We run heating and process loops in some forty plants, and the control valves in them are wearing out. We need an air-operated control valve for 2 in pipe that a controller can set to any opening.

1. It screws between existing pipes with 2 in NPT ends, 124 mm face to face.
2. It rises no more than 380 mm above the pipe axis and is nowhere wider than 240 mm, because of neighbouring lines. Mass is at most 11 kg, for one fitter to lift.
3. It carries water, glycol mix and steam at up to 5 bar and 160 °C. The pressure shell is Class 300: 49.6 bar at 38 °C.
4. Fully open it passes Cv 15 or more. It controls down to a thirtieth of full flow, and equal steps of signal change the flow by equal percentages.
5. Without line pressure it starts to open at 0.4 bar of signal air or less, and is fully open at 1.2 bar. The air connection is 1/4 NPT female. A badly set regulator may put 2.41 bar on it.
6. If the air fails, it closes by itself against 5 bar at the inlet, with Class IV leakage.
7. A fitter can read the opening on the spot. Our positioner bracket needs two M6 holes, 22 mm apart, one above the other.
8. Wearing parts can be changed on site with hand tools.
9. We need 3,000 a year at a works cost of 300 euros or less. The maker is a valve works. Tooling may cost 120,000 euros in all, and one fitter assembles each valve at a bench.

---

**What the stem has to push against**

The hard case is loss of air: something stored in the valve must shut it against 5 bar. I size for 6 bar, to cover pump surges. So the port comes first, because its area sets the water's push on the stem.

A port as wide as the pipe, about 52 mm, would lift the plug with 0.5 × 2,124 = 1,060 N at 5 bar. Cv 15 doesn't need it: 15 is about 13 m³/h at 1 bar, which at 14 m/s is some 255 mm² of loss-free opening. I take a 38.1 mm port. The plug seals on a mean diameter of 38.4 mm, or 1,158 mm², so the water lifts it with 579 N at 5 bar and 695 N at 6.

A quarter-turn ball would suit the flow, but a straight-line actuator then needs a crank. With 19 mm of stroke its arm is 13.5 mm, and 0.2 mm of slack at the pins is about 1% of the turn. With equal-percentage flow that is several percent of flow hunting. I choose a globe valve, with plug and actuator on one straight stem.

Flow comes up under the plug. Flow from above would help the closing, but near the seat it would pull the plug in with up to 579 N, which builds up over a few millimetres of lift. Springs of 45 N/mm are too soft to hold it steady there, and the valve could slam.

**Springs, air and 240 mm of width**

A piston of this size has about 561 mm of seal. If it drags at only 0.3 N/mm, that is 168 N, or 0.07 bar out of a span of 0.34 bar. A rolling diaphragm has almost no drag, so I use one: 0.9 mm of nitrile cured onto 0.4 mm of polyester cloth. Its fold rolls between a 170 mm plate and a 187 mm case bore. The mean is 178.5 mm, which gives 250 cm².

Six springs of 3.8 mm wire, 42.2 mm outside, with five active coils, give 45 N/mm together. Fitted at 52 mm from 90 mm free, they push with 1,710 N shut, and with 2,570 N after 19.1 mm of travel. Opening starts at 1,710 / 25,025 mm² = 0.68 bar and ends at 1.03 bar, or 1.07 bar with 100 N of friction.

That misses the 0.4 bar start. Springs that let go at 0.4 bar would hold only 1,001 N, and after 579 N of water and 100 N of friction only 322 N would be left on the seat. A wider diaphragm is the other way. At the full 240 mm, with the same rim, the area is about 279 cm² and the start is still 0.61 bar, but the valve would weigh about 11.1 kg. I put closing first.

Class IV wants about 7 N per mm of seat, or 844 N. At 5 bar I have 1,710 − 579 − 100 = 1,031 N, or 8.5 N/mm. This sets the width of the case. One of 213 mm has only 205 cm², and springs for Class IV would need 1.19 bar there to open fully, with nothing left for tolerance. At 230 mm, springs that are a tenth too strong still open the valve fully at 1.17 bar, friction included.

The plate is a cup 35.9 mm high. Its skirt meets the upper case at full lift, with the springs at 32.9 mm against 26.6 mm solid.

**Metering a thirtieth of the flow**

The plug has a turned nose, 12.5 mm long, that widens the gap as it lifts. At full lift it stands 6.6 mm clear of the port. The gap round it near the seat is 0.06 mm once the seat ring is tight: π × 38.1 × 0.06 = 7.2 mm², at most Cv 0.42. That needs a well-guided stem, so two lined bushes, one below the packing and one in the spacer above it, each leave 0.04 mm of play round the stem. The spacer has another 0.04 mm in the packing bore. It is of 316, like the bonnet: one of filled PTFE would outgrow the 16 mm bore by about 0.19 mm at 160 °C, and could drag on the stem.

The seat is a separate 316 ring, screwed in and sealed on a narrow cone, so a worn seat doesn't scrap the body. Six 16 mm slots in its collar take the tool and let flow out.

**The shell, and where 316 is worth paying for**

The body is investment cast in 316, because cored passages under and over a web can't be bored. The narrowest cast passage is the inlet under the web, about 658 mm². The wall over the pipe threads is above 6 mm: 4.96 × 60 / (2 × 6) = 25 MPa.

A bonnet with its own bolt flange would need bar of about 98 mm. I turn the bonnet from 316 bar for a 58.5 mm base and press it down with a separate cast 304 flange, which saves nearly two thirds of the bar. Four M12 bolts at 18 N m give 7.5 kN each, 30 kN in all. Pressure on the 54 mm gasket recess takes 11.4 kN, and about 12 kN seats the graphite gasket. The bonnet lands metal on metal, so the recess sets the gasket at 1.1 mm.

The stem seal is a bought set of PTFE V-rings, kept loaded by a spring so that it takes up wear.

Cost decides the rest. Nothing above the bonnet touches the fluid, so the yoke is sand-cast ductile iron and the cases are drawn from 3 mm S355 sheet. The open yoke holds the case floor 235 mm above the pipe axis, away from the steam, because nitrile won't stand 160 °C. It leaves room for an indicator disc and an engraved scale, and has a pad for the positioner bracket.

Stems, seat ring, plug, packing spacer and follower are turned from bar. The springs are coiled to these sizes. Fasteners other than the drive nut, O-rings, guide bushes, packing rings, gasket and 1/4 NPT half couplings are catalogue or simple bought items.

**Opening a loaded case with two spanners**

The springs hold 1,710 N when the case is closed, and are slack only once it has opened by 38 mm. Rim bolts 25 mm long, through a 7.1 mm joint, would let it go after 17.9 mm, still under 905 N. So they are M8 x 50, which gives 42.9 mm: undone evenly, the nuts come off after the springs are slack. No press is needed, and it works with a torn diaphragm too, as no air has to lift the plug.

**Order of assembly**

Screw in the seat ring; pin the plug to its stem and lap it in. Add gasket, bonnet and flange, and tighten crosswise. Load spring, washer, V-rings and the spacer with its bush, then screw in the follower. Put the bushing into the yoke, add its O-rings and screw on the lower case, with its port boss already welded. Set the yoke on the bonnet and add drive nut, jam nuts and disc. Clamp the diaphragm between washer and plate on the actuator stem, pass it through the bushing and join the stems. Add springs and upper case, and draw the rim down evenly. Set the stem depth, lock it and align the scale.

**Check against the brief**

Several points stay open and hold up the release: the plug's longer nose, which isn't in the model below yet, the start of the signal, friction and seat load, the weight, the wall at the bolt holes, and the cost.

1. Ends and length: met, 2 in NPT and 124 mm.
2. Size and mass: size met, 334 mm above the axis with the vent fitted, of 380, and 230 mm wide, of 240. Mass is about 10.8 kg with the springs weighed as wire, only 2% under 11 kg. Castings can vary by more, so the first ones must be weighed, and the yoke thinned if they are heavy.
3. Shell: sized for 49.6 bar, proof test to come. The wall is locally only 3.8 mm at the bottom of the bolt holes; it has to be checked against the Class 300 minimum of ASME B16.34, and the pad made thicker if it falls short. Two things are to be tested on steam: the heat at the diaphragm, and whether the stem still runs freely in its two bushes.
4. Flow: estimated at Cv 17.5 and about 50:1, to be measured. The equal-percentage curve is missed over the last fifth of lift, where the body's own losses flatten it. The nose must be longer, and shaped by flow tests that keep Cv 15. Friction of 100 N can also hold the stem 100 / 45 = 2.2 mm off its setting either way, so equal steps of signal need a positioner, which isn't in the model; the buyer has to say whether every valve gets one.
5. Signal: full opening met at 1.07 bar with friction, against 1.2. The start is missed, at 0.68 bar, or 0.72 bar with friction; line pressure lowers it, so it also shifts with the loop. May it start at 0.72 bar, and at 0.79 bar with springs a tenth too strong, or will a positioner set the diaphragm's air on every valve? The air port is met. The actuator is rated at 2.41 bar: taken as a flat plate clamped at its edge, the case floor sees 0.75 × 0.241 × 93.5² / 3² = 176 MPa, half of the sheet's 355. It is still to be proof tested.
6. Air failure: it closes against 5 bar. Class IV is met by the sum: the springs leave 1,710 − 579 − 100 = 1,031 N on the seat, or 860 N if they are a tenth weak, against the 844 N it wants. The 100 N of friction is an estimate, and weak springs have only 16 N to spare: friction must be measured, and the springs held to a closer tolerance if it is higher. Then a leak test at 5 bar must confirm it.
7. Reading and bracket: met, with a disc on the stem against seven ticks, and two M6 holes 22 mm apart, one above the other.
8. Service: met. Diaphragm, packing, plug and seat come out with hand tools, the seat with a tool for its slots, and a new seat has to be lapped. The stem bushing is held by the lower case and slides out once that is off; pressed in, it would need a workshop. The stem guides are pressed in, so the lower one comes in a spare bonnet and the upper one in a spare spacer.
9. Cost: not costed. The bar-turned bonnet, iron yoke and sheet cases serve it. Tooling is not costed either. Both need quotes for 3,000 a year, against 300 and 120,000 euros. One fitter can assemble it at a bench, as the rim bolts draw the springs down.

One more limit: the valve is air-to-open only and can't be reversed on site.

design.py (build123d, millimetres) builds the pieces and their assembly, and ends with product, the parts list, where each made piece names the folder of its shop programs. Its other words: bodies: what moves as one, the first standing still; joins: how the copies of a body hold; joints: a tree, each at 0 in the pose drawn; loose: taken away before the rest moves; stops: copies that meet at the end of a range; springs: their two ends; cables: drawn only; order: each copy with the way it comes from, and how far; show: about six seconds of the product at work; slings: cloth or cord fast to two bodies; yearly: how many are made in a year; spec: the ratings, loads, sizes and flows of such a product. Part 1 of 2:

FILE: design.py
"""Pneumatic globe control valve, 2 in, Class 300, air to open.

Pieces are built upright: z along the stem, x along the pipe, the front toward -y."""
from math import atan, cos, degrees, radians, sin, sqrt

from build123d import *

UP = (Align.CENTER, Align.CENTER, Align.MIN)
DOWN = (Align.CENTER, Align.CENTER, Align.MAX)
TRAVEL = 19.1
PLY_T, RUBBER_T, SQUEEZED = 0.4, 0.9, 1.1  # the diaphragm's fabric and rubber, and both as clamped
PLAY, STEM_PLAY = 0.06, 0.04  # locating fits, and the valve stem's guides; off the shaft
EDGE = 0.5  # chamfer on turned edges
FINE, RELIEF, RELIEF_DEPTH = 1.5, 3, 1.1  # pitch of the large threads, and their relief groove

# Body, from the pipe axis
LENGTH, HEX_AF, HEX_D, HEX_T, HEX_CHAMFER = 124, 86, 93, 12, 2.5
BARREL_D, BARREL_L, WAIST_D, FLARE_D = 71, 70, 70, 75
PAD_L, PAD_W, PAD_LOW, PAD_TOP, SADDLE_W = 67, 75, 20, 35.5, 54
PIPE_D, PIPE_CORE, PIPE_PITCH, PIPE_TAPER = 60.09, 56.7, 2.209, 1 / 16  # 2 in NPT at the face, ASME B1.20.1
PIPE_L, PIPE_BORE_L = 20.5, 23  # a pipe is wrench tight at 17.7, give or take a turn
PIPE_SMALL_D = PIPE_D - PIPE_L * PIPE_TAPER
WAY_D, CHAMBER_X, RIDGE_W, RIDGE_Z = 54, 37, 16, 24  # passages
INLET_WALL, INLET_END, OUTLET_WALL, WEB_LOW, WEB_TOP = 30, 25.5, 31, -9, 2  # web
THROAT_D, RECESS_D, RECESS_H, BONNET_SPIGOT = 48, 54, 1.1, 5  # bonnet opening
BOLT_D, BOLT_PITCH = 12, 51  # tightened crosswise to 18 N m, 7.5 kN each
BOLT_L, BOLT_TAP, BOLT_DRILL = 45, 17.2, 20

# Trim
PORT_D, SEAT_LAND, SEAT_THREAD, SEAT_RELIEF = 38.1, 0.3, 45, 2.65
CONE_D, COLLAR_D, COLLAR_BORE, COLLAR_H = 46, 47.5, 42.4, 7
SEAT_SLOTS, SEAT_SLOT_W, SEAT_SLOT_H = 6, 16, 3.5  # they take the seat tool, and let the flow through the collar
PLUG_D, PLUG_H, HUB_D, HUB_H = 40, 4, 16, 11
# Equal percentage, Cv 17.5, 50:1. Tightening the seat ring takes 0.02 of the gap round the nose
NOSE = [(PORT_D / 2 - gap, -depth) for gap, depth in ((0.08, 0.08), (0.2, 4), (0.45, 8), (0.8, 10.5), (1.3, 12.5))]
STEM_D, SOCKET_L, PIN_D, PIN_L, PIN_Z = 8, 16, 3, 16, 7.5
STEM_TOP, STEM_THREAD_L = 174, 42

# Bonnet, flange and packing
FLANGE_Z, FLANGE_T, LOBE_R, FLANGE_WAIST, FLANGE_HOLE = 51, 15, 13, 66, 14.5
BONNET_D, SHOULDER_D, YOKE_Z = 42, 55, 80
BASE_D, BASE_H, NECK_D, NECK_TOP = 58.5, 5, 36, 101
GUIDE_D, GUIDE_L = 10, 10  # wrapped bush, ISO 3547
BOX_D, GLAND_D, GLAND_DEPTH, GLAND_L, GLAND_NOSE = 16, 22, 15, 12, 5  # packing bore
PACK_SPRING = dict(wire=2, outer=15, active_coils=3, free_length=19, fitted_length=15)
PACK_WASHER_D, PACK_WASHER_BORE, PACK_WASHER_T = 15, 8.4, 1.6  # ISO 7092, the small series, which slides in the packing bore
V_RINGS, V_PITCH, V_RISE, ADAPTER_T, SPACER_L = 3, 2.5, 2, 2, 8
FOLLOWER_AF, FOLLOWER_D, FOLLOWER_H = 30, 34, 13.5
DRIVE_D, DRIVE_T, DRIVE_NOTCHES, NOTCH_W, NOTCH_DEPTH = 50, 6, 6, 8, 3.5
DISC_Z, DISC_D, DISC_T, JAM_T = 160, 48, 1, 4

# Yoke, from its seat on the bonnet
YOKE_W, YOKE_H, YOKE_WALL, YOKE_CORNER, YOKE_BEAD = 116, 145.5, 7, 26, 2.5
FOOT_HALF, HEAD_HALF, CROWN_R = 23, 41, 180  # half depth of the frame at foot and head, and the sweep of its front
FOOT_D, FOOT_T, FOOT_SEAT_D = 65, 8.5, 52
FOOT_HOLE = 36.3  # lets the yoke centre on the stem before the drive nut is tightened
RING_D, RING_TOP, BOSS_D, BOSS_ROOT_D, BOSS_Z = 92, 155, 33, 41, 121
WINDOW_W, RIB_T, LUG_X, LUG_LOW, LUG_TOP = 87, 8, -35.5, 76, 110
SIDE_PAD_X, SIDE_PAD_W, SIDE_PAD_H, SIDE_PAD_Z = 64, 20, 38, 100
SIDE_HOLE_D, SIDE_HOLE_PITCH, SIDE_HOLE_L = 6, 22, 10  # for a positioner's bracket
CASE_SCREWS, CASE_SCREW_R, CASE_SCREW_D = 6, 37, 6
CASE_SCREW_L, CASE_HOLE, ROD_HOLE, SEAL_WASHER_D, SEAL_WASHER_T = 16, 6.6, 18, 10, 1
SMALL_D, SMALL_L = 3, 6  # screws of scale and nameplate
SCALE_X, SCALE_HOLES = -40, (80, 91, 103)
SCALE_W, SCALE_H, SCALE_T, SCALE_LEFT, SCALE_LOW, TICKS = 19, 36, 1, 6.5, 74, 7
LABEL_W, LABEL_H, LABEL_T, LABEL_Z, LABEL_PITCH = 26, 96, 0.8, 71, 88  # nameplate, outside the left leg

# Actuator
ROD_D, BUSH_D = 16, 22
ROD_TAP_L, BUSH_HEAD_D, BUSH_HEAD_H = 25, 28, 10
FLATS_AF, FLATS_L, FLATS_R = 13, 10, 8  # for a spanner, below the part that enters the bushing
ROD_PLAY = 0.06
CORD, ROD_GROOVE_D, ROD_GROOVE_W, ROD_GROOVE_Z = 2.5, 20.1, 3.15, 4  # O-ring 16 x 2.5
CASE_RING_D, STEP_D, STEP_H = 23, 22, 2  # O-ring 23 x 2.5
CASE_T, RIM_D, DISH_D, DISH_CORNER, RIM_FILLET, LOWER_DEPTH = 3, 230, 193, 22, 3, 27
UPPER_CORNER = 12  # leaves the ceiling flat where the plate's skirt meets it
RIM_BOLTS, RIM_BOLT_R, RIM_BOLT_D, RIM_BOLT_L, RIM_HOLE, RIM_PHASE, RIM_NUT_T = 8, 106.5, 8, 50, 9, 22.5, 6.8  # tightened to 5 N m; they outlast the springs' preload
AIR_D, AIR_PITCH, AIR_BOSS_D, AIR_BOSS_L, AIR_BOSS_IN = 13.7, 1.411, 19, 17.5, 6.5  # 1/4 NPT half coupling, ASME B16.11
AIR_AROUND, AIR_LEAN = 177, 33
PLATE_Z, PLATE_D, PLATE_T, PLATE_CORNER, FOLD_H = 257, 170, CASE_T, 9, 4  # 250 cm2 to the middle of the fold
WASHER_D, WASHER_T, LAND_D, SPIGOT_D, CENTRE_CORD = 50, 6.5, 20, 12, 1.5
DIAPHRAGM_HOLE, TOP_STUD_D, TOP_STUD_L, NUT_WASHER_T = 20.5, 10, 18, 2
SPRINGS, SPRING_R, DIMPLE_D, DIMPLE_TOP_D, DIMPLE_H = 6, 47, 33.8, 27.8, 4.5
# Together 1710 N shut and 2570 N open: a bench range of 0.68 to 1.03 bar, and 915 N left on the seat against 6 bar and friction
SPRING = dict(wire=3.8, outer=42.2, active_coils=5, free_length=90, fitted_length=52)
TAG_W, TAG_L, TAG_EYE, EYELET_D = 48, 95, 85, 14

# Heights above the pipe axis, with the valve shut
CONE_Z = WEB_TOP - (THROAT_D - CONE_D) / 2
SEAT_Z = CONE_Z + 2
STEM_Z = SEAT_Z + HUB_H - SOCKET_L
SPACER_Z = NECK_TOP - GLAND_L - GLAND_NOSE - SPACER_L
V_Z = SPACER_Z - ADAPTER_T - V_RISE - V_RINGS * V_PITCH
BOX_FLOOR = V_Z - ADAPTER_T - PACK_WASHER_T - PACK_SPRING["fitted_length"]
GUIDE_Z = BOX_FLOOR - GUIDE_L
ROD_Z = DISC_Z + DISC_T
LOWER_Z = YOKE_Z + RING_TOP
BUSH_Z = LOWER_Z - BUSH_HEAD_H
RIM_Z = LOWER_Z + LOWER_DEPTH
JOINT_Z = RIM_Z + CASE_T + SQUEEZED / 2
WASHER_Z = PLATE_Z - SQUEEZED - WASHER_T
SPRING_Z = PLATE_Z + PLATE_T
CEILING_Z = SPRING_Z + SPRING["fitted_length"]
UPPER_Z = CEILING_Z + CASE_T
UPPER_DEPTH = CEILING_Z - JOINT_Z - SQUEEZED / 2
PLATE_H = CEILING_Z - PLATE_Z - TRAVEL

CORNER = radians(30) - atan(sqrt(HEX_D**2 - HEX_AF**2) / HEX_AF)
HEEL_Y, HEEL_Z = HEX_D / 2 * cos(CORNER), -HEX_D / 2 * sin(CORNER)
TILT = atan((RIM_D / 2 - HEEL_Y) / (RIM_Z - HEEL_Z))
POSE = Pos(0, 0, HEEL_Y * cos(TILT) - HEEL_Z * sin(TILT)) * Rot(degrees(TILT) - 90, 0, 0)

BOLT_SPOTS = GridLocations(BOLT_PITCH, BOLT_PITCH, 2, 2).locations
RIM_SPOTS = PolarLocations(RIM_BOLT_R, RIM_BOLTS, RIM_PHASE).locations
CASE_SPOTS = PolarLocations(CASE_SCREW_R, CASE_SCREWS).locations
SPRING_SPOTS = PolarLocations(SPRING_R, SPRINGS, 2 * RIM_PHASE).locations
UPPER_DIMPLES = PolarLocations(SPRING_R, SPRINGS).locations  # over the springs once the case is turned over
# Middle of each case's port, on its outer face; z points outward
AIR_PORT = (Rot(0, 0, AIR_AROUND) * Pos(DISH_D / 2 - DISH_CORNER, 0, DISH_CORNER)
            * Rot(0, 180 - AIR_LEAN, 0) * Pos(0, 0, DISH_CORNER))
VENT_PORT = Rot(180, 0, 0)


def near(vertices, *spots):
    """The corners of a flat sketch that lie at the given spots."""
    return [vertices.sort_by_distance(spot)[0] for spot in spots]


def body_blank(stock=0):
    """The body's outside with its cast passages; stock lengthens the ends."""
    end, inner = LENGTH / 2, LENGTH / 2 - HEX_T
    with BuildPart() as body:
        with BuildSketch() as half:
            Polygon((0, 0), (end + stock, 0), (end + stock, HEX_AF / 2 - 0.5), (end, HEX_AF / 2 - 0.5), (end - HEX_CHAMFER, HEX_D / 2),
                    (inner, HEX_D / 2), (inner, FLARE_D / 2), (BARREL_L / 2 - 1, WAIST_D / 2), (0, WAIST_D / 2), align=None)
            fillet(near(half.vertices(), (inner, FLARE_D / 2)), 3)
            mirror(about=Plane.YZ)
        revolve(axis=Axis.X)
        with BuildSketch(Plane.YZ):
            RegularPolygon(HEX_AF / 2, 6, major_radius=False)
        extrude(amount=LENGTH, both=True, mode=Mode.INTERSECT)
        with BuildSketch(Plane.YZ) as saddle:
            Circle(WAIST_D / 2 - 0.1)
            Rectangle(SADDLE_W, PAD_TOP, align=(Align.CENTER, Align.MIN))
            fillet(saddle.vertices().group_by(Axis.Y)[-2], 10)
            fillet(saddle.vertices().group_by(Axis.Y)[-1], 1.5)
        extrude(amount=inner, both=True)
        with BuildPart() as barrel:
            with BuildSketch(Plane.YZ):
                Circle(BARREL_D / 2)
                Rectangle(BARREL_D, PAD_LOW + 1, align=(Align.CENTER, Align.MIN))
            extrude(amount=BARREL_L / 2, both=True)
            chamfer(barrel.edges().filter_by(Plane.YZ).filter_by(lambda e: e.center().Z < PAD_LOW), 0.7)
        with BuildPart() as pad:
            with BuildSketch(Plane.XY.offset(PAD_LOW - 3)):
                RectangleRounded(PAD_L, PAD_W, 4)
            extrude(amount=PAD_TOP - PAD_LOW + 3)
            chamfer(pad.edges().group_by(Axis.Z)[0], 3)
            fillet(pad.edges().group_by(Axis.Z)[-1], 1)
        with BuildSketch(Plane.XY.offset(PAD_LOW)) as blend:  # fills the corners between pad and saddle
            Rectangle(PAD_L - 0.2, PAD_W - 10)
            Rectangle(PAD_L + 10, SADDLE_W - 0.2)
            fillet([v for v in blend.vertices() if abs(v.X) < PAD_L / 2 and abs(v.Y) < SADDLE_W / 2], 3)
        extrude(amount=PAD_TOP - PAD_LOW - 1.5)
        with BuildSketch(Plane.XZ.offset(BARREL_D / 2 - 1)):  # flow arrow
            Polygon((-14, 2), (6, 2), (6, 0.5), (14, 3), (6, 5.5), (6, 4), (-14, 4), align=None)
        extrude(amount=1.6)
        add(passages(), mode=Mode.SUBTRACT)
    return body.part


def passages():
    # The inlet, which ends under the web, and the outlet, which starts over it
    r = WAY_D / 2
    roof = (r, WEB_TOP), (RIDGE_W / 2, RIDGE_Z), (-RIDGE_W / 2, RIDGE_Z), (-r, WEB_TOP)  # narrows between the bolt holes
    with BuildSketch() as bore:
        Circle(r)
    with BuildSketch() as gable:
        Circle(r)
        Polygon((-r, -r - 1), (r, -r - 1), *roof, align=None, mode=Mode.INTERSECT)
    with BuildSketch() as under:
        Circle(r)
        split(bisect_by=Plane.XZ.offset(-WEB_LOW))
        fillet(under.vertices().group_by(Axis.Y)[-1], 3)
    with BuildSketch() as over:
        Polygon(*roof, align=None)
        fillet(over.vertices(), 4)
    ways = []
    for side, wall, half, end in (-1, INLET_WALL, under, INLET_END), (1, OUTLET_WALL, over, 0):
        with BuildPart() as passage:
            for section, x in (half, end), (gable, side * wall), (bore, side * CHAMBER_X):
                with BuildPart() as stage:
                    extrude(Plane.YZ.offset(x) * section.sketch, LENGTH - side * x, dir=(side, 0, 0))
                    fillet(stage.faces().sort_by(Axis.X)[min(side, 0)].edges(), 2)
        ways.append(passage.part)
    return ways


def make_body():
    # Each port is bored and threaded on the 1:16 taper, from PIPE_CORE and PIPE_D at the face, and has no relief groove to thin the wall.
    # Its thread is drawn plain, as a cylinder at the major diameter of its small end
    port = [(PIPE_D, 0), (PIPE_SMALL_D, (PIPE_D - PIPE_SMALL_D) / 2), (PIPE_SMALL_D, PIPE_L),
            *[(PIPE_CORE - depth * PIPE_TAPER, depth) for depth in (PIPE_L, PIPE_BORE_L)], (0, PIPE_BORE_L), (0, 0)]
    with BuildPart() as body:
        add(body_blank())
        with BuildSketch():
            Polygon(*[(LENGTH / 2 - depth, d / 2) for d, depth in port], align=None)
            mirror(about=Plane.YZ)
        revolve(axis=Axis.X, mode=Mode.SUBTRACT)
        with Locations((0, 0, PAD_TOP)):
            Cylinder(RECESS_D / 2, RECESS_H, align=DOWN, mode=Mode.SUBTRACT)
            Cylinder(THROAT_D / 2, PAD_TOP - WEB_TOP, align=DOWN, mode=Mode.SUBTRACT)
            Cylinder(SEAT_THREAD / 2, PAD_TOP - WEB_LOW, align=DOWN, mode=Mode.SUBTRACT)
            with Locations(*BOLT_SPOTS):
                Hole(BOLT_D / 2, BOLT_TAP)
                Hole((BOLT_D - 1.8) / 2, BOLT_DRILL)
        with Locations((0, 0, WEB_TOP)):  # the seat ring seals and centres on this cone
            Cone(SEAT_THREAD / 2, THROAT_D / 2, (THROAT_D - SEAT_THREAD) / 2, align=DOWN, mode=Mode.SUBTRACT)
    return body.part


def make_seat_ring():
    # Origin at the foot of the narrow cone that seals in the body at 160 N m; the slots take the seat tool. The plug is lapped to the land
    port, thread, low, edge = PORT_D / 2, SEAT_THREAD / 2, WEB_LOW - CONE_Z, SEAT_Z - CONE_Z
    with BuildPart() as ring:
        with BuildSketch(Plane.XZ):
            Polygon((port, low), (thread - 1, low), (thread, low + 1), (thread, -SEAT_RELIEF), (thread - RELIEF_DEPTH, -SEAT_RELIEF),
                    (thread - RELIEF_DEPTH, 0), (CONE_D / 2, 0), (COLLAR_D / 2, (COLLAR_D - CONE_D) / 2), (COLLAR_D / 2, COLLAR_H),
                    (COLLAR_BORE / 2, COLLAR_H), (COLLAR_BORE / 2, edge + 1.4), (port + SEAT_LAND, edge + SEAT_LAND), (port, edge), align=None)
        revolve()
        with Locations((0, 0, COLLAR_H)), PolarLocations(thread, SEAT_SLOTS):
            Box(10, SEAT_SLOT_W, SEAT_SLOT_H, align=DOWN, mode=Mode.SUBTRACT)
    return ring.part


def make_plug():
    # Origin in the plane of the port's edge
    rim = PLUG_D / 2
    with BuildPart() as plug:
        with BuildSketch(Plane.XZ):
            with BuildLine():
                Polyline(NOSE[0], (rim, rim - PORT_D / 2), (rim, PLUG_H - EDGE), (rim - EDGE, PLUG_H), (HUB_D / 2, PLUG_H),
                         (HUB_D / 2, HUB_H - EDGE), (HUB_D / 2 - EDGE, HUB_H), (0, HUB_H), (0, NOSE[4][1]), NOSE[4])
                ThreePointArc(*NOSE[:3])
                ThreePointArc(*NOSE[2:])
            make_face()
        revolve()
        with Locations((0, 0, HUB_H)):
            Hole(STEM_D / 2, SOCKET_L)
        with Locations(Pos(0, 0, PIN_Z) * Rot(90, 0, 0)):
            Hole(PIN_D / 2)
    return plug.part


def make_valve_stem():
    # Origin on the end that bears in the plug. It is plain, and turns in its socket until the pin holes meet
    with BuildPart() as stem:
        Cylinder((STEM_D - STEM_PLAY) / 2, STEM_TOP - STEM_Z, align=UP)
        chamfer(stem.edges().filter_by(GeomType.CIRCLE), 0.9)
        with Locations(Pos(0, 0, SEAT_Z + PIN_Z - STEM_Z) * Rot(90, 0, 0)):
            Hole(PIN_D / 2)
    return stem.part


def make_bonnet():
    # Origin under the base, which lands on the body, metal on metal, and with the spigot shuts the gasket in
    spigot, base, collar, barrel, neck = (THROAT_D - PLAY) / 2, BASE_D / 2, SHOULDER_D / 2, BONNET_D / 2, NECK_D / 2
    shoulder, seat, top = FLANGE_Z - PAD_TOP, YOKE_Z - PAD_TOP, NECK_TOP - PAD_TOP
    with BuildPart() as bonnet:
        with BuildSketch(Plane.XZ):
            Polygon((0, -BONNET_SPIGOT), (spigot - EDGE, -BONNET_SPIGOT), (spigot, EDGE - BONNET_SPIGOT), (spigot, 0), (base - EDGE, 0), (base, EDGE),
                    (base, BASE_H), (collar, BASE_H + base - collar), (collar, shoulder - EDGE), (collar - EDGE, shoulder), (barrel, shoulder),
                    (barrel, seat - 0.2), (barrel - 0.2, seat), (neck, seat), (neck, top - 1), (neck - 1, top), (0, top), align=None)
        revolve()
        with Locations((0, 0, top)):
            Hole(GLAND_D / 2, GLAND_DEPTH)
            Hole(BOX_D / 2, NECK_TOP - BOX_FLOOR)
            Hole(GUIDE_D / 2)
        with Locations((0, 0, top - GLAND_DEPTH)):
            Cylinder(GLAND_D / 2 + 0.2, RELIEF, align=UP, mode=Mode.SUBTRACT)
            Cone(BOX_D / 2, BOX_D / 2 + 0.6, 1.5, align=DOWN, mode=Mode.SUBTRACT)  # lead-in for the rings
        with Locations((0, 0, GUIDE_Z - PAD_TOP)):  # room for the plug's hub
            Cylinder(HUB_D / 2 + 2, HUB_H, align=DOWN, mode=Mode.SUBTRACT)
    return bonnet.part


def flange_outline():
    side, waist = BOLT_PITCH / 2 + LOBE_R, FLANGE_WAIST / 2
    with BuildSketch() as outline:
        with Locations(*BOLT_SPOTS):
            Circle(LOBE_R)
        Rectangle(2 * side, BOLT_PITCH)
        Rectangle(BOLT_PITCH, FLANGE_WAIST)
        fillet([v for v in outline.vertices() if abs(abs(v.Y) - waist) < 0.01], 18)
    return outline.sketch


def make_bonnet_flange():
    with BuildPart() as flange:
        extrude(flange_outline(), FLANGE_T)
        Hole(BONNET_D / 2 + 0.4)
        with Locations(*BOLT_SPOTS):
            Hole(FLANGE_HOLE / 2)
    return flange.part


def ring(outer, inner, height):
    with BuildPart() as piece:
        Cylinder(outer / 2, height, align=UP)
        Hole(inner / 2)
    return piece.part


def make_packing_spring():
    return ring(PACK_SPRING["outer"], PACK_SPRING["outer"] - 2 * PACK_SPRING["wire"], PACK_SPRING["fitted_length"])


def make_packing_spacer():
    # Over the rings, wholly in the packing bore; its lined bush is the stem's upper guide
    with BuildPart() as spacer:
        add(ring(BOX_D - STEM_PLAY, GUIDE_D, SPACER_L))
        chamfer(spacer.edges().group_by(Axis.Z)[0], EDGE)
    return spacer.part


def chevron(height, hollow, ridge):
    # A ring of the packing set, lips toward the pressure; drawn as fitted, without the lips' spread
    inner, outer = STEM_D / 2, BOX_D / 2
    with BuildPart() as piece:
        with BuildSketch(Plane.XZ):
            Polygon((inner, 0), ((inner + outer) / 2, hollow), (outer, 0), (outer, height), ((inner + outer) / 2, height + ridge), (inner, height), align=None)
        revolve()
    return piece.part


def make_packing_follower():
    # Origin under the hexagon, which seats on the bonnet's neck and passes through the drive nut
    r, thread, nose, low = FOLLOWER_D / 2, GLAND_D / 2, BOX_D / 2 - 0.2, -GLAND_L - GLAND_NOSE
    with BuildPart() as follower:
        with BuildSketch(Plane.XZ):
            Polygon((0, low), (nose - 0.3, low), (nose, low + 0.3), (nose, -GLAND_L), (thread - 1, -GLAND_L), (thread, 1 - GLAND_L),
                    (thread, -RELIEF), (thread - RELIEF_DEPTH, -RELIEF), (thread - RELIEF_DEPTH, 0), (r, 0), (r, FOLLOWER_H - 1),
                    (r - 2.2, FOLLOWER_H), (0, FOLLOWER_H), align=None)
        revolve()
        with BuildSketch():
            RegularPolygon(FOLLOWER_AF / 2, 6, major_radius=False)
        extrude(amount=FOLLOWER_H - low, both=True, mode=Mode.INTERSECT)
        Hole(STEM_D / 2 + 0.25)
    return follower.part


def drive_nut_outline():
    with BuildSketch() as outline:
        Circle(DRIVE_D / 2)
        with PolarLocations(DRIVE_D / 2, DRIVE_NOTCHES):
            RectangleRounded(2 * NOTCH_DEPTH, NOTCH_W, 1.5, mode=Mode.SUBTRACT)
    return outline.sketch


def make_drive_nut():
    with BuildPart() as nut:
        extrude(drive_nut_outline(), DRIVE_T)
        Hole(NECK_D / 2)
    return nut.part

def make_indicator_disc():
    return ring(DISC_D, STEM_D + 0.3, DISC_T)

def yoke_blank():
    """The yoke without its holes; the mould parts in the plane of the ribs."""
    middle, roof, side = 1 + YOKE_H / 2, 1 + YOKE_H - YOKE_WALL, WINDOW_W / 2
    with BuildPart() as yoke:
        with BuildSketch(Plane.XZ), Locations((0, middle)):
            RectangleRounded(YOKE_W, YOKE_H, YOKE_CORNER)
        extrude(amount=HEAD_HALF + 3, taper=1)
        with BuildSketch(Plane.XZ), Locations((0, middle)):
            RectangleRounded(YOKE_W - 2 * YOKE_WALL, YOKE_H - 2 * YOKE_WALL, YOKE_CORNER - YOKE_WALL)
        extrude(amount=HEAD_HALF + 3, taper=-1.5, mode=Mode.SUBTRACT)
        with Locations((0, CROWN_R - FOOT_HALF, 0)):
            Cone(CROWN_R, CROWN_R + HEAD_HALF - FOOT_HALF, YOKE_H + 2, align=UP, mode=Mode.INTERSECT)
        fillet(yoke.faces().sort_by(Axis.Y)[0].edges(), YOKE_BEAD)
        with BuildPart() as ribs:
            with BuildSketch(Plane.XZ), Locations((0, middle)):
                RectangleRounded(YOKE_W - 4, YOKE_H - 4, YOKE_CORNER)
            extrude(amount=RIB_T)
            with BuildSketch(Plane.XZ.offset(RIB_T / 2)), Locations((0, middle)):
                RectangleRounded(YOKE_W - 2 * YOKE_WALL + 0.6, YOKE_H - 2 * YOKE_WALL + 0.6, YOKE_CORNER - YOKE_WALL + 0.3)
            extrude(amount=RIB_T, mode=Mode.SUBTRACT)
            fillet(ribs.faces().filter_by(Plane.XZ).sort_by(Axis.Y)[1].edges(), 3)
            with BuildPart(mode=Mode.SUBTRACT):
                with BuildSketch(Plane.XZ) as window:
                    ramp = LUG_X + side
                    Polygon((-side, 4.5), (side, 4.5), (side, roof + 1), (-side, roof + 1), (-side, LUG_TOP + ramp), (LUG_X, LUG_TOP),
                            (LUG_X, LUG_LOW), (-side, LUG_LOW - ramp), align=None)
                    fillet([v for v in window.vertices() if v.Y > FOOT_T], 3)
                    fillet(window.vertices().group_by(Axis.Y)[0], 20)
                extrude(amount=RIB_T, taper=-5)
        with BuildSketch(Plane.YZ.offset(YOKE_W / 2 - 2)), Locations((0, SIDE_PAD_Z)):
            RectangleRounded(SIDE_PAD_W + 7, SIDE_PAD_H + 7, 7)
        extrude(amount=SIDE_PAD_X - YOKE_W / 2 + 2, taper=25)
        split(bisect_by=Plane.XZ)
        fillet(yoke.edges().filter_by(lambda e: abs(e.center().X - YOKE_W / 2) < 0.5 and -SIDE_PAD_W * 0.7 < e.center().Y < -1
                                      and abs(e.center().Z - SIDE_PAD_Z) < SIDE_PAD_H * 0.7), 2.5)
        mirror(about=Plane.XZ)
        with BuildSketch(Plane.XZ) as foot:
            Polygon((0, 0), (FOOT_SEAT_D / 2, 0), (FOOT_D / 2, 1.5), (FOOT_D / 2, FOOT_T - 1.5), (FOOT_SEAT_D / 2, FOOT_T), (0, FOOT_T), align=None)
            fillet(foot.vertices().group_by(Axis.X)[-1], 3)
        with BuildSketch(Plane.XZ) as head:
            boss, root, rim = BOSS_D / 2, BOSS_ROOT_D / 2, RING_D / 2
            Polygon((0, BOSS_Z), (boss, BOSS_Z), (root, roof), (root + 12, roof + 3), (rim - 5, roof + 3), (rim - 4, roof + 8), (rim, roof + 9.5),
                    (rim, RING_TOP), (0, RING_TOP), align=None)
            fillet(near(head.vertices(), (boss, BOSS_Z), (rim, roof + 9.5)), 3)
            fillet(near(head.vertices(), (root, roof)), 7)
            fillet(near(head.vertices(), (rim - 4, roof + 8)), 2)
        revolve()
    return yoke.part


def make_yoke():
    with BuildPart() as yoke:
        add(yoke_blank())
        Cylinder(FOOT_HOLE / 2, FOOT_T, align=UP, mode=Mode.SUBTRACT)
        with Locations((0, 0, RING_TOP)):
            CounterBoreHole(BUSH_D / 2, BUSH_HEAD_D / 2 + 0.15, BUSH_HEAD_H, RING_TOP - BOSS_Z)
            with Locations(*CASE_SPOTS):
                Hole(CASE_SCREW_D / 2, 20)
        with Locations(*[Pos(SCALE_X, 0, z) * Rot(90, 0, 0) for z in SCALE_HOLES]):
            Hole(SMALL_D / 2, RIB_T)
        with Locations(Pos(-YOKE_W / 2, 0, LABEL_Z) * Rot(0, -90, 0)), GridLocations(LABEL_PITCH, 0, 2, 1):
            Hole(SMALL_D / 2, SMALL_L + 1)
            Hole((SMALL_D - 0.5) / 2, SMALL_L + 3)
        with Locations(Pos(SIDE_PAD_X, 0, SIDE_PAD_Z) * Rot(0, 90, 0)), GridLocations(SIDE_HOLE_PITCH, 0, 2, 1):
            Hole(SIDE_HOLE_D / 2, SIDE_HOLE_L)
            Hole((SIDE_HOLE_D - 1) / 2, SIDE_HOLE_L + 3)
    return yoke.part


def make_stem_bushing():
    # Origin under the head, which the case shuts in. One O-ring lies in its bore, one on its step, against the case
    bore, r, head, low = ROD_D / 2, (BUSH_D - PLAY) / 2, BUSH_HEAD_D / 2, BOSS_Z + BUSH_HEAD_H - RING_TOP
    with BuildPart() as bushing:
        with BuildSketch(Plane.XZ):
            Polygon((bore + EDGE, low), (r - EDGE, low), (r, low + 1.5), (r, 0), (head, 0), (head, BUSH_HEAD_H - STEP_H),
                    (STEP_D / 2, BUSH_HEAD_H - STEP_H), (STEP_D / 2, BUSH_HEAD_H), (bore + EDGE, BUSH_HEAD_H),
                    (bore, BUSH_HEAD_H - EDGE), (bore, low + EDGE), align=None)
        revolve()
        with Locations((0, 0, ROD_GROOVE_Z)):
            Cylinder(ROD_GROOVE_D / 2, ROD_GROOVE_W, mode=Mode.SUBTRACT)
    return bushing.part


def dimpled(pressing, spots):
    """Dimples in the floor of a pressing; each stands in the end of a spring."""
    with BuildPart() as sheet:
        add(pressing)
        for spot in spots:
            with Locations(spot * Pos(0, 0, CASE_T)):
                Cone(DIMPLE_D / 2, DIMPLE_TOP_D / 2, DIMPLE_H, align=UP)
            with Locations(spot):
                Cone(DIMPLE_D / 2 - 1.6, DIMPLE_TOP_D / 2 - 1.6, DIMPLE_H, align=UP, mode=Mode.SUBTRACT)
    return sheet.part


def dish(depth, corner, dimples=(), rim=RIM_D):
    """A drawn case before piercing; origin under its floor."""
    r, t = DISH_D / 2, CASE_T
    with BuildPart() as case:
        with BuildSketch(Plane.XZ) as wall:
            Polygon((0, 0), (r, 0), (r, depth), (rim / 2, depth), (rim / 2, depth + t), (r - t, depth + t), (r - t, t), (0, t), align=None)
            for spot, radius in ((r, 0), corner), ((r - t, t), corner - t), ((r, depth), RIM_FILLET), ((r - t, depth + t), RIM_FILLET + t):
                fillet(near(wall.vertices(), spot), radius)
        revolve()
    return dimpled(case.part, dimples)


def case(depth, corner, port, dimples=()):
    with BuildPart() as shell:
        add(dish(depth, corner, dimples))
        with Locations(*RIM_SPOTS):
            Hole(RIM_HOLE / 2)
        with Locations(port):
            Cylinder(AIR_BOSS_D / 2 + 0.15, 20, mode=Mode.SUBTRACT)
    return shell.part


def make_lower_case():
    with BuildPart() as shell:
        add(case(LOWER_DEPTH, DISH_CORNER, AIR_PORT))
        Hole(ROD_HOLE / 2)
        with Locations(*CASE_SPOTS):
            Hole(CASE_HOLE / 2)
    return shell.part


def make_upper_case():
    return case(UPPER_DEPTH, UPPER_CORNER, VENT_PORT, UPPER_DIMPLES)  # deeper, and dimpled, for the springs


def diaphragm_face(depth):
    """A face of the diaphragm, this far under its top, from the axis outward: round the plate, over the rolling fold, out between the rims."""
    plate, wall, bend = PLATE_D / 2 + depth, DISH_D / 2 - CASE_T - depth, RIM_FILLET + CASE_T + depth
    rim = JOINT_Z + SQUEEZED / 2 - PLATE_Z - depth
    fold = rim + bend + FOLD_H
    with BuildLine() as face:
        FilletPolyline((0, -depth), (plate, -depth), (plate, fold), radius=PLATE_CORNER + depth)
        ThreePointArc((plate, fold), ((plate + wall) / 2, fold + (wall - plate) / 2), (wall, fold))
        FilletPolyline((wall, fold), (wall, rim), (RIM_D / 2, rim), radius=bend)
    return face.wire()


def diaphragm_layer(depth, thickness):
    with BuildPart() as layer:
        with BuildSketch(Plane.XZ):
            with BuildLine():
                offset(diaphragm_face(depth), thickness, side=Side.RIGHT)
            make_face()
        revolve()
        Hole(DIAPHRAGM_HOLE / 2)
        with Locations(*RIM_SPOTS):
            Hole(RIM_HOLE / 2)
    return layer.part


def make_diaphragm_ply():
    # Polyester cloth on the spring side, out to the rim: it bears the air's load and holds the bolt holes
    return diaphragm_layer(0, PLY_T)


def make_diaphragm():
    # Nitrile, cured onto the ply's air side
    return diaphragm_layer(PLY_T, RUBBER_T)


def plate_blank(height=PLATE_H):
    # A cup whose skirt backs the diaphragm's fold and meets the upper case at full lift; six dimples locate the springs
    r, t = PLATE_D / 2, PLATE_T
    with BuildPart() as plate:
        with BuildSketch(Plane.XZ) as wall:
            Polygon((0, 0), (r, 0), (r, height), (r - t, height), (r - t, t), (0, t), align=None)
            fillet(near(wall.vertices(), (r, 0)), PLATE_CORNER)
            fillet(near(wall.vertices(), (r - t, t)), PLATE_CORNER - t)
        revolve()
    return dimpled(plate.part, SPRING_SPOTS)


def make_diaphragm_plate():
    with BuildPart() as plate:
        add(plate_blank())
        Hole(SPIGOT_D / 2 + 0.15)
    return plate.part


def make_centre_washer():
    # Its land bears on the plate, and so sets the diaphragm's squeeze; its O-ring seals on the stem's spigot.
    # With the stems uncoupled it lands on the lower case, and keeps the rubber off the screw heads
    with BuildPart() as washer:
        Cylinder(WASHER_D / 2, WASHER_T, align=UP)
        chamfer(washer.edges().sort_by(Axis.Z)[-1], 1)
        Cylinder(LAND_D / 2, WASHER_T + SQUEEZED, align=UP)
        with Locations((0, 0, WASHER_T + SQUEEZED)):
            CounterBoreHole(SPIGOT_D / 2, SPIGOT_D / 2 + 0.8 * CENTRE_CORD, 2)
        chamfer(washer.edges().group_by(Axis.Z)[0].sort_by(SortBy.RADIUS)[0], EDGE)
    return washer.part


def make_actuator_stem():
    # Origin on the indicator disc
    r, spigot, stud = (ROD_D - ROD_PLAY) / 2, (SPIGOT_D - PLAY) / 2, TOP_STUD_D / 2
    shoulder, step = WASHER_Z - ROD_Z, SPRING_Z - EDGE - ROD_Z
    top = step + TOP_STUD_L
    with BuildPart() as stem:
        with BuildSketch(Plane.XZ):
            Polygon((0, 0), (r - 0.7, 0), (r, 2), (r, shoulder), (spigot, shoulder), (spigot, step - 1.5), (spigot - EDGE, step),
                    (stud - RELIEF_DEPTH, step), (stud - RELIEF_DEPTH, step + RELIEF), (stud, step + RELIEF), (stud, top - 1), (stud - 1, top),
                    (0, top), align=None)
        revolve()
        with Locations(Rot(180, 0, 0)):
            Hole(STEM_D / 2, ROD_TAP_L)
            Hole((STEM_D - 1.2) / 2, ROD_TAP_L + 4)
        with BuildSketch(Plane.XZ), GridLocations(FLATS_AF + 2 * FLATS_R, 0, 2, 1):  # the flats run out in a ramp, for the O-ring
            SlotCenterToCenter(2 * FLATS_L, 2 * FLATS_R, rotation=90)
        extrude(amount=r, both=True, mode=Mode.SUBTRACT)
    return stem.part


def make_spring():
    return ring(SPRING["outer"], SPRING["outer"] - 2 * SPRING["wire"], SPRING["fitted_length"])


def scale_ticks():
    """Start and end of each tick, an eighth of an inch apart; the lowest faces the disc when the valve is shut."""
    edge, low = SCALE_W - SCALE_LEFT - 0.8, DISC_Z + DISC_T / 2 - YOKE_Z - SCALE_LOW
    return [((edge - (3 if k % 2 else 5), y), (edge, y)) for k in range(TICKS) for y in [low + k * TRAVEL / (TICKS - 1)]]


def scale_outline():
    """Origin on the lower edge, under the slot."""
    with BuildSketch() as outline:
        with Locations((-SCALE_LEFT, 0)):
            Rectangle(SCALE_W, SCALE_H, align=Align.MIN)
        fillet(outline.vertices().group_by(Axis.X)[-1], 6)
        fillet(outline.vertices().group_by(Axis.X)[0], 5)
        with Locations((0, SCALE_H / 2)):
            SlotOverall(SCALE_H - 7, SMALL_D + 0.6, rotation=90, mode=Mode.SUBTRACT)
    return outline.sketch


def make_travel_scale():
    with BuildPart() as scale_plate:
        extrude(scale_outline(), SCALE_T)
        with BuildSketch(Plane.XY.offset(SCALE_T)):
            for start, end in scale_ticks():
                with Locations(start):
                    Rectangle(end[0] - start[0], 0.3, align=(Align.MIN, Align.CENTER))
        extrude(amount=-0.3, mode=Mode.SUBTRACT)
    return scale_plate.part


def make_nameplate():
    with BuildPart() as label:
        with BuildSketch():
            RectangleRounded(LABEL_H, LABEL_W, 3)
            with GridLocations(LABEL_PITCH, 0, 2, 1):
                Circle(SMALL_D / 2 + 0.2, mode=Mode.SUBTRACT)
        extrude(amount=LABEL_T)
    return label.part


# Bought parts

def hex_nut(af, height, bore=0):
    with BuildPart() as nut:
        Cylinder(af / sqrt(3), height, align=UP)
        chamfer(nut.edges().filter_by(GeomType.CIRCLE), af / sqrt(3) - af / 2 - 0.01)
        with BuildSketch():
            RegularPolygon(af / 2, 6, major_radius=False)
        extrude(amount=height, mode=Mode.INTERSECT)
        if bore:
            Hole(bore / 2)
    return nut.part


def lock_nut():
    with BuildPart() as nut:
        add(hex_nut(16, 8.4))
        Cylinder(7.5, 11.4, align=UP)
        fillet(nut.edges().sort_by(Axis.Z)[-1], 1.1)
        Hole(TOP_STUD_D / 2)
    return nut.part


def hex_bolt(d, length, af, head):
    with BuildPart() as bolt:
        Cylinder(d / 2, length, align=DOWN)
        chamfer(bolt.edges().sort_by(Axis.Z)[0], 0.6)
        add(hex_nut(af, head))
    return bolt.part


def slotted_screw():
    with BuildPart() as screw:
        Cylinder(2.8, 1.8, align=UP)
        fillet(screw.edges().sort_by(Axis.Z)[-1], 1.1)
        Cylinder(SMALL_D / 2, SMALL_L, align=DOWN)
        with Locations((0, 0, 1)):
            Box(7, 0.8, 1, align=UP, mode=Mode.SUBTRACT)
    return screw.part


def o_ring(bore, cord):
    return Torus((bore + cord) / 2, cord / 2)


def vent_plug():
    with BuildPart() as vent:
        Cylinder(AIR_D / 2, 9, align=DOWN)
        add(hex_nut(17, 8))
        with Locations((0, 0, 5.5)):
            Cylinder(3, 15, align=DOWN, mode=Mode.SUBTRACT)
        with Locations(Pos(0, 0, 3.5) * Rot(90, 0, 0)):
            Cylinder(1.5, 20, mode=Mode.SUBTRACT)
    return vent.part


def shipping_cap():
    # Its shank grips the crests of the thread, but is drawn at the thread's plain diameter
    with BuildPart() as cap:
        Cylinder(AIR_D / 2 - 0.02, 8, align=DOWN)
        Cylinder(8, 1, align=UP)
        with Locations((0, 0, 1)):
            Hole(5, 8)
        with BuildSketch(Plane.XZ), Locations((0, 1.5)):  # pull tab
            RectangleRounded(7, 18, 3)
        extrude(amount=0.6, both=True)
    return cap.part


def tag():
    with BuildPart() as card:
        with BuildSketch() as outline:
            Rectangle(TAG_W, TAG_L, align=(Align.CENTER, Align.MIN))
            chamfer(outline.vertices().group_by(Axis.Y)[-1], 10)
        extrude(amount=0.4)
        with Locations((0, TAG_EYE)):
            Cylinder(EYELET_D / 2, 0.8, align=UP)
            Hole(2.4)
    return card.part


def at(x=0, y=0, z=0):
    return POSE * Pos(x, y, z)


def point(x=0, y=0, z=0):
    return list(at(x, y, z).position)


def way(x=0, y=0, z=0):
    return list(at(x, y, z).position - POSE.position)


LOWER = at(z=LOWER_Z)
UPPER = at(z=UPPER_Z) * Rot(0, 0, 2 * RIM_PHASE) * Rot(180, 0, 0)
AIR, VENT = (port * Pos(0, 0, AIR_BOSS_L - AIR_BOSS_IN) for port in (LOWER * AIR_PORT, UPPER * VENT_PORT))  # the bosses' mouths
TAG = Pos(102, 58, 0) * Rot(0, 0, 29) * Rot(23, 0, 0)
LABEL = at(-YOKE_W / 2, 0, YOKE_Z + LABEL_Z) * Rot(0, -90, 0)

if __name__ == "__main__":
    bonnet_bolt, rim_bolt, case_screw = hex_bolt(BOLT_D, BOLT_L, 18, 7.5), hex_bolt(RIM_BOLT_D, RIM_BOLT_L, 13, 5.3), hex_bolt(CASE_SCREW_D, CASE_SCREW_L, 10, 4)
    rim_nut, jam_nut, screw = hex_nut(13, RIM_NUT_T, RIM_BOLT_D), hex_nut(13, JAM_T, STEM_D), slotted_screw()
    boss, spring, v_ring = ring(AIR_BOSS_D, AIR_D, AIR_BOSS_L), make_spring(), chevron(V_PITCH, V_RISE, V_RISE)
    assembly = Compound(children=[
        at() * make_body(),  # Body-1
        at(z=CONE_Z) * make_seat_ring(),  # Seat ring-1
        at(z=SEAT_Z) * make_plug(),  # Plug-1
        at(z=STEM_Z) * make_valve_stem(),  # Valve stem-1
        at(0, PIN_L / 2, SEAT_Z + PIN_Z) * Rot(90, 0, 0) * Cylinder(PIN_D / 2, PIN_L, align=UP),  # Plug pin-1
        at(z=PAD_TOP - RECESS_H) * ring(RECESS_D - 0.2, THROAT_D, RECESS_H),  # Body gasket-1
        at(z=PAD_TOP) * make_bonnet(),  # Bonnet-1
        at(z=GUIDE_Z) * ring(GUIDE_D, STEM_D, GUIDE_L),  # Stem guide-1
        at(z=FLANGE_Z) * make_bonnet_flange(),  # Bonnet flange-1
        *[at(z=FLANGE_Z + FLANGE_T) * spot * Rot(0, 0, 30) * bonnet_bolt for spot in BOLT_SPOTS],  # Bonnet bolt
        at(z=BOX_FLOOR) * make_packing_spring(),  # Packing spring-1
        at(z=V_Z - ADAPTER_T - PACK_WASHER_T) * ring(PACK_WASHER_D, PACK_WASHER_BORE, PACK_WASHER_T),  # Packing washer-1
        at(z=V_Z - ADAPTER_T) * chevron(ADAPTER_T, 0, V_RISE),  # Male adapter-1
        *[at(z=V_Z + k * V_PITCH) * v_ring for k in range(V_RINGS)],  # V-ring
        at(z=V_Z + V_RINGS * V_PITCH) * chevron(V_RISE + ADAPTER_T, V_RISE, 0),  # Female adapter-1
        at(z=SPACER_Z) * make_packing_spacer(),  # Packing spacer-1
        at(z=SPACER_Z) * ring(GUIDE_D, STEM_D, SPACER_L),  # Spacer bush-1
        at(z=NECK_TOP) * Rot(0, 0, 30) * make_packing_follower(),  # Packing follower-1
        at(z=YOKE_Z) * make_yoke(),  # Yoke-1
        at(z=YOKE_Z + FOOT_T) * make_drive_nut(),  # Drive nut-1
        *[at(z=DISC_Z - k * JAM_T) * Rot(0, 0, 30) * jam_nut for k in (2, 1)],  # Jam nut
        at(z=DISC_Z) * make_indicator_disc(),  # Indicator disc-1
        at(z=BUSH_Z) * make_stem_bushing(),  # Stem bushing-1
        at(z=BUSH_Z + ROD_GROOVE_Z) * o_ring(ROD_D, CORD),  # Stem O-ring-1
        at(z=LOWER_Z - STEP_H / 2) * o_ring(CASE_RING_D, CORD),  # Case O-ring-1
        LOWER * make_lower_case(),  # Lower case-1
        *[at(z=LOWER_Z + CASE_T) * spot * ring(SEAL_WASHER_D, CASE_SCREW_D + 0.2, SEAL_WASHER_T) for spot in CASE_SPOTS],  # Sealing washer
        *[at(z=LOWER_Z + CASE_T + SEAL_WASHER_T) * spot * case_screw for spot in CASE_SPOTS],  # Case screw
        at(z=ROD_Z) * make_actuator_stem(),  # Actuator stem-1
        at(z=WASHER_Z) * make_centre_washer(),  # Centre washer-1
        at(z=PLATE_Z - 1.1) * o_ring(SPIGOT_D, CENTRE_CORD),  # Centre O-ring-1
        at(z=PLATE_Z) * make_diaphragm(),  # Diaphragm-1
        at(z=PLATE_Z) * make_diaphragm_ply(),  # Diaphragm ply-1
        at(z=PLATE_Z) * make_diaphragm_plate(),  # Diaphragm plate-1
        at(z=SPRING_Z) * ring(20, TOP_STUD_D + 0.5, NUT_WASHER_T),  # Nut washer-1
        at(z=SPRING_Z + NUT_WASHER_T) * lock_nut(),  # Centre nut-1
        *[at(z=SPRING_Z) * spot * spring for spot in SPRING_SPOTS],  # Spring
        UPPER * make_upper_case(),  # Upper case-1
        *[mouth * Pos(0, 0, -AIR_BOSS_L) * boss for mouth in (AIR, VENT)],  # Port boss
        *[at(z=2 * JOINT_Z - RIM_Z) * spot * Rot(0, 0, 30) * rim_bolt for spot in RIM_SPOTS],  # Rim bolt

        *[at(z=RIM_Z - RIM_NUT_T) * spot * Rot(0, 0, 30) * rim_nut for spot in RIM_SPOTS],  # Rim nut

        VENT * vent_plug(),  # Vent plug-1
        AIR * shipping_cap(),  # Shipping cap-1
        at(SCALE_X, -RIB_T / 2, YOKE_Z + SCALE_LOW) * Rot(90, 0, 0) * make_travel_scale(),  # Travel scale-1
        *[at(SCALE_X, -RIB_T / 2 - SCALE_T, YOKE_Z + z) * Rot(90, 0, 0) * screw for z in SCALE_HOLES[1:]],  # Scale screw
        LABEL * make_nameplate(),  # Nameplate-1
        *[LABEL * Pos(side * LABEL_PITCH / 2, 0, LABEL_T) * screw for side in (-1, 1)],  # Nameplate screw
        TAG * tag(),  # Tag-1
    ])


def made(name, material, finish, **more):
    return {name: {"folder": name.lower().replace(" ", "_"), "material": material, "finish": finish, **more}}


def thread(male, d, pitch, start, end):
    start, end = ([0, 0, p] if isinstance(p, (int, float)) else p for p in (start, end))
    return {"male": male, "d": d, "pitch": pitch, "from": start, "to": end}


def copies(name, count):
    return [f"{name}-{k + 1}" for k in range(count)]


def put(*names, toward=(0, 0, 1), travel=60):
    return {"put": list(names), "from": way(*toward), "travel": travel}


def through_window(name, z):
    """Over the top of the valve stem, and out at the yoke's front."""
    return {"put": [name], "path": [way(z=STEM_TOP + 3 - z), way(y=-90)]}


def into(mouth, name):
    return {"put": [name], "from": list(mouth.z_axis.direction), "travel": 20}


SS316, SS304, STAINLESS, RED, GREEN = "stainless steel 316", "stainless steel 304", "stainless steel", "#e2320f paint", "#b5b26a paint"
SMALL_SCREW = {"bought": "slotted pan head screw ISO 1580 M3 x 6, A2", "material": SS304, "finish": STAINLESS, "threads": [thread(True, SMALL_D, 0.5, 0, -SMALL_L)]}
PRESSING = "structural steel S355"  # its cold-forming grade, S355MC
WATER = {"of": "water", "in": point(x=4 - LENGTH / 2), "out": point(x=LENGTH / 2 - 4), "open": {"lift": TRAVEL},
         "bore": 4.5}
PACKING = {"material": "PTFE", "finish": "white plastic"}

product = {
    "name": "Pneumatic globe control valve, 2 in",
    "yearly": 3000,
    "pieces": {
        **made("Body", SS316, STAINLESS, threads=[thread(False, SEAT_THREAD, FINE, CONE_Z, WEB_LOW),
               *[thread(False, PIPE_SMALL_D, PIPE_PITCH, [s * LENGTH / 2, 0, 0], [s * (LENGTH / 2 - PIPE_L), 0, 0]) for s in (-1, 1)]]),
        **made("Seat ring", SS316, STAINLESS, threads=[thread(True, SEAT_THREAD, FINE, -SEAT_RELIEF, WEB_LOW - CONE_Z)]),
        **made("Plug", SS316, STAINLESS),
        **made("Valve stem", SS316, STAINLESS, threads=[thread(True, STEM_D, 1.25, STEM_TOP - STEM_Z, STEM_TOP - STEM_Z - STEM_THREAD_L)]),
        **made("Bonnet", SS316, STAINLESS, threads=[thread(True, NECK_D, FINE, NECK_TOP - PAD_TOP, YOKE_Z + 4 - PAD_TOP),
               thread(False, GLAND_D, FINE, NECK_TOP - PAD_TOP, NECK_TOP - GLAND_DEPTH + RELIEF - PAD_TOP)]),
        **made("Bonnet flange", SS304, STAINLESS),
        **made("Packing spring", SS304, STAINLESS),
        **made("Packing spacer", SS316, STAINLESS),
        **made("Packing follower", SS316, STAINLESS, threads=[thread(True, GLAND_D, FINE, -RELIEF, -GLAND_L)]),
        **made("Drive nut", SS304, STAINLESS, threads=[thread(False, NECK_D, FINE, 0, DRIVE_T)]),
        **made("Indicator disc", SS304, STAINLESS),
        **made("Yoke", "ductile iron", GREEN),
        **made("Stem bushing", "phosphor bronze", "bronze"),
        **made("Lower case", PRESSING, RED),
        **made("Upper case", PRESSING, RED),
        **made("Actuator stem", "stainless steel 303", STAINLESS, threads=[thread(False, STEM_D, 1.25, 0, ROD_TAP_L),
               thread(True, TOP_STUD_D, FINE, SPRING_Z - EDGE - ROD_Z + RELIEF, SPRING_Z - EDGE - ROD_Z + TOP_STUD_L)]),
        **made("Centre washer", "free-cutting steel 11SMnPb30", "zinc steel"),
        **made("Diaphragm", "rubber NBR", "black rubber"),
        **made("Diaphragm ply", "fabric", "black fabric"),
        **made("Diaphragm plate", PRESSING, "zinc steel"),
        **made("Spring", "spring steel", "blackened steel"),
        **made("Travel scale", "aluminium 5052-H32", "#e0242a anodised aluminium"),
        **made("Nameplate", SS304, STAINLESS),
        "Plug pin": {"bought": "spring pin ISO 8752 3 x 16, A4", "material": SS316, "finish": STAINLESS},
        "Body gasket": {"bought": "graphite gasket with 316 insert, 48 x 53.8 x 1.5", "material": "graphite",
                        "finish": "dark grey plastic"},  # drawn as 12 kN squeeze it, to the recess's depth
        "Stem guide": {"bought": "wrapped bush ISO 3547 8 x 10 x 10, PTFE lining on 316", "material": SS316, "finish": STAINLESS},
        "Spacer bush": {"bought": "wrapped bush ISO 3547 8 x 10 x 8, PTFE lining on 316", "material": SS316, "finish": STAINLESS},
        "Bonnet bolt": {"bought": "ISO4017 M12x45", "material": SS304, "finish": STAINLESS},
        "Rim bolt": {"bought": "ISO4017 M8x50", "material": SS304, "finish": STAINLESS},
        "Rim nut": {"bought": "ISO4032 M8", "material": SS304, "finish": STAINLESS},
        "Jam nut": {"bought": "ISO4035 M8", "material": SS304, "finish": STAINLESS},
        "Centre nut": {"bought": "ISO7040 M10"},
        "Nut washer": {"bought": "ISO7089 M10"},
        "Case screw": {"bought": "ISO4017 M6x16"},
        "Sealing washer": {"bought": "copper sealing washer DIN 7603 A 6 x 10 x 1", "material": "copper", "finish": "copper"},
        "Scale screw": SMALL_SCREW,
        "Nameplate screw": SMALL_SCREW,
        "Packing washer": {"bought": "small washer ISO 7092 8.4 x 15 x 1.6, A4", "material": SS316, "finish": STAINLESS},
        "Male adapter": {"bought": "PTFE V-packing 8 x 16, male adapter", **PACKING},
        "V-ring": {"bought": "PTFE V-packing 8 x 16, chevron ring", **PACKING},
        "Female adapter": {"bought": "PTFE V-packing 8 x 16, female adapter", **PACKING},
        "Stem O-ring": {"bought": "ORING 16x2.5", "material": "rubber NBR"},
        "Case O-ring": {"bought": "ORING 23x2.5", "material": "rubber NBR"},
        "Centre O-ring": {"bought": "ORING 12x1.5", "material": "rubber NBR"},
        "Port boss": {"bought": "half coupling 1/4 NPT, ASME B16.11", "material": "mild steel S235", "finish": RED,
                      "threads": [thread(False, AIR_D, AIR_PITCH, 0, AIR_BOSS_L)]},
        "Vent plug": {"bought": "breather vent 1/4 NPT", "material": "PA6", "finish": "black plastic", "threads": [thread(True, AIR_D, AIR_PITCH, 0, -9)]},
        "Tag": {"bought": "shipping tag No. 3, with string", "material": "card", "finish": "#f7d436 paint"},
        "Shipping cap": {"bought": "pull-tab protective plug for 1/4 NPT", "material": "LDPE", "finish": "#ee4a5c plastic"},
    },
    "bodies": {
        "frame": ["Body-1"],
        "stem": ["Plug-1", "Valve stem-1", "Plug pin-1", *copies("Jam nut", 2), "Indicator disc-1", "Actuator stem-1", "Centre washer-1",
                 "Centre O-ring-1", "Diaphragm plate-1", "Nut washer-1", "Centre nut-1"],
        "cap": ["Shipping cap-1"],
    },
    "joins": [["Plug pin-1", "Plug-1", "press"], ["Plug pin-1", "Valve stem-1", "press"], ["Stem guide-1", "Bonnet-1", "press"],
              ["Spacer bush-1", "Packing spacer-1", "press"], ["Diaphragm-1", "Diaphragm ply-1", "overmould"],
              ["Port boss-1", "Lower case-1", "weld"], ["Port boss-2", "Upper case-1", "weld"]],  # TIG fillets, air tight
    "joints": [
        {"name": "lift", "type": "slide", "on": "frame", "moves": "stem", "at": point(z=ROD_Z), "axis": way(z=1), "range": [0, TRAVEL]},
        {"name": "cap", "type": "slide", "on": "frame", "moves": "cap", "at": list(AIR.position), "axis": list(AIR.z_axis.direction), "range": [0, 20],
         "loose": True},  # a push fit, pulled out by its tab
    ],
    "stops": [{"joint": "lift", "at": 0, "between": ["Plug-1", "Seat ring-1"]}, {"joint": "lift", "at": TRAVEL, "between": ["Diaphragm plate-1", "Upper case-1"]}],
    "slings": [[name, "frame", "stem"] for name in ("Diaphragm-1", "Diaphragm ply-1")],  # clamped to both, it rolls and never comes taut
    "springs": [{"copy": name, "from": ["stem", list((at(z=SPRING_Z) * spot).position)], "to": ["frame", list((at(z=CEILING_Z) * spot).position)]}
                for name, spot in zip(copies("Spring", SPRINGS), SPRING_SPOTS)],
    "cables": [{"d": 1, "finish": "white plastic", "through": [  # the tag's string, round the right leg
        ["frame", list((TAG * Pos(0, TAG_EYE, 0)).position), way(-1, -2, -1)], ["frame", point(59.5, -14, 108), way(y=-1)],
        ["frame", point(52, -20, 110), way(x=-1)], ["frame", point(42, 0, 111), way(y=1)], ["frame", point(52, 21, 114), way(x=1)],
        ["frame", list((TAG * Pos(0, TAG_EYE + 1, 0)).position), way(1, 1, 1)]]}],
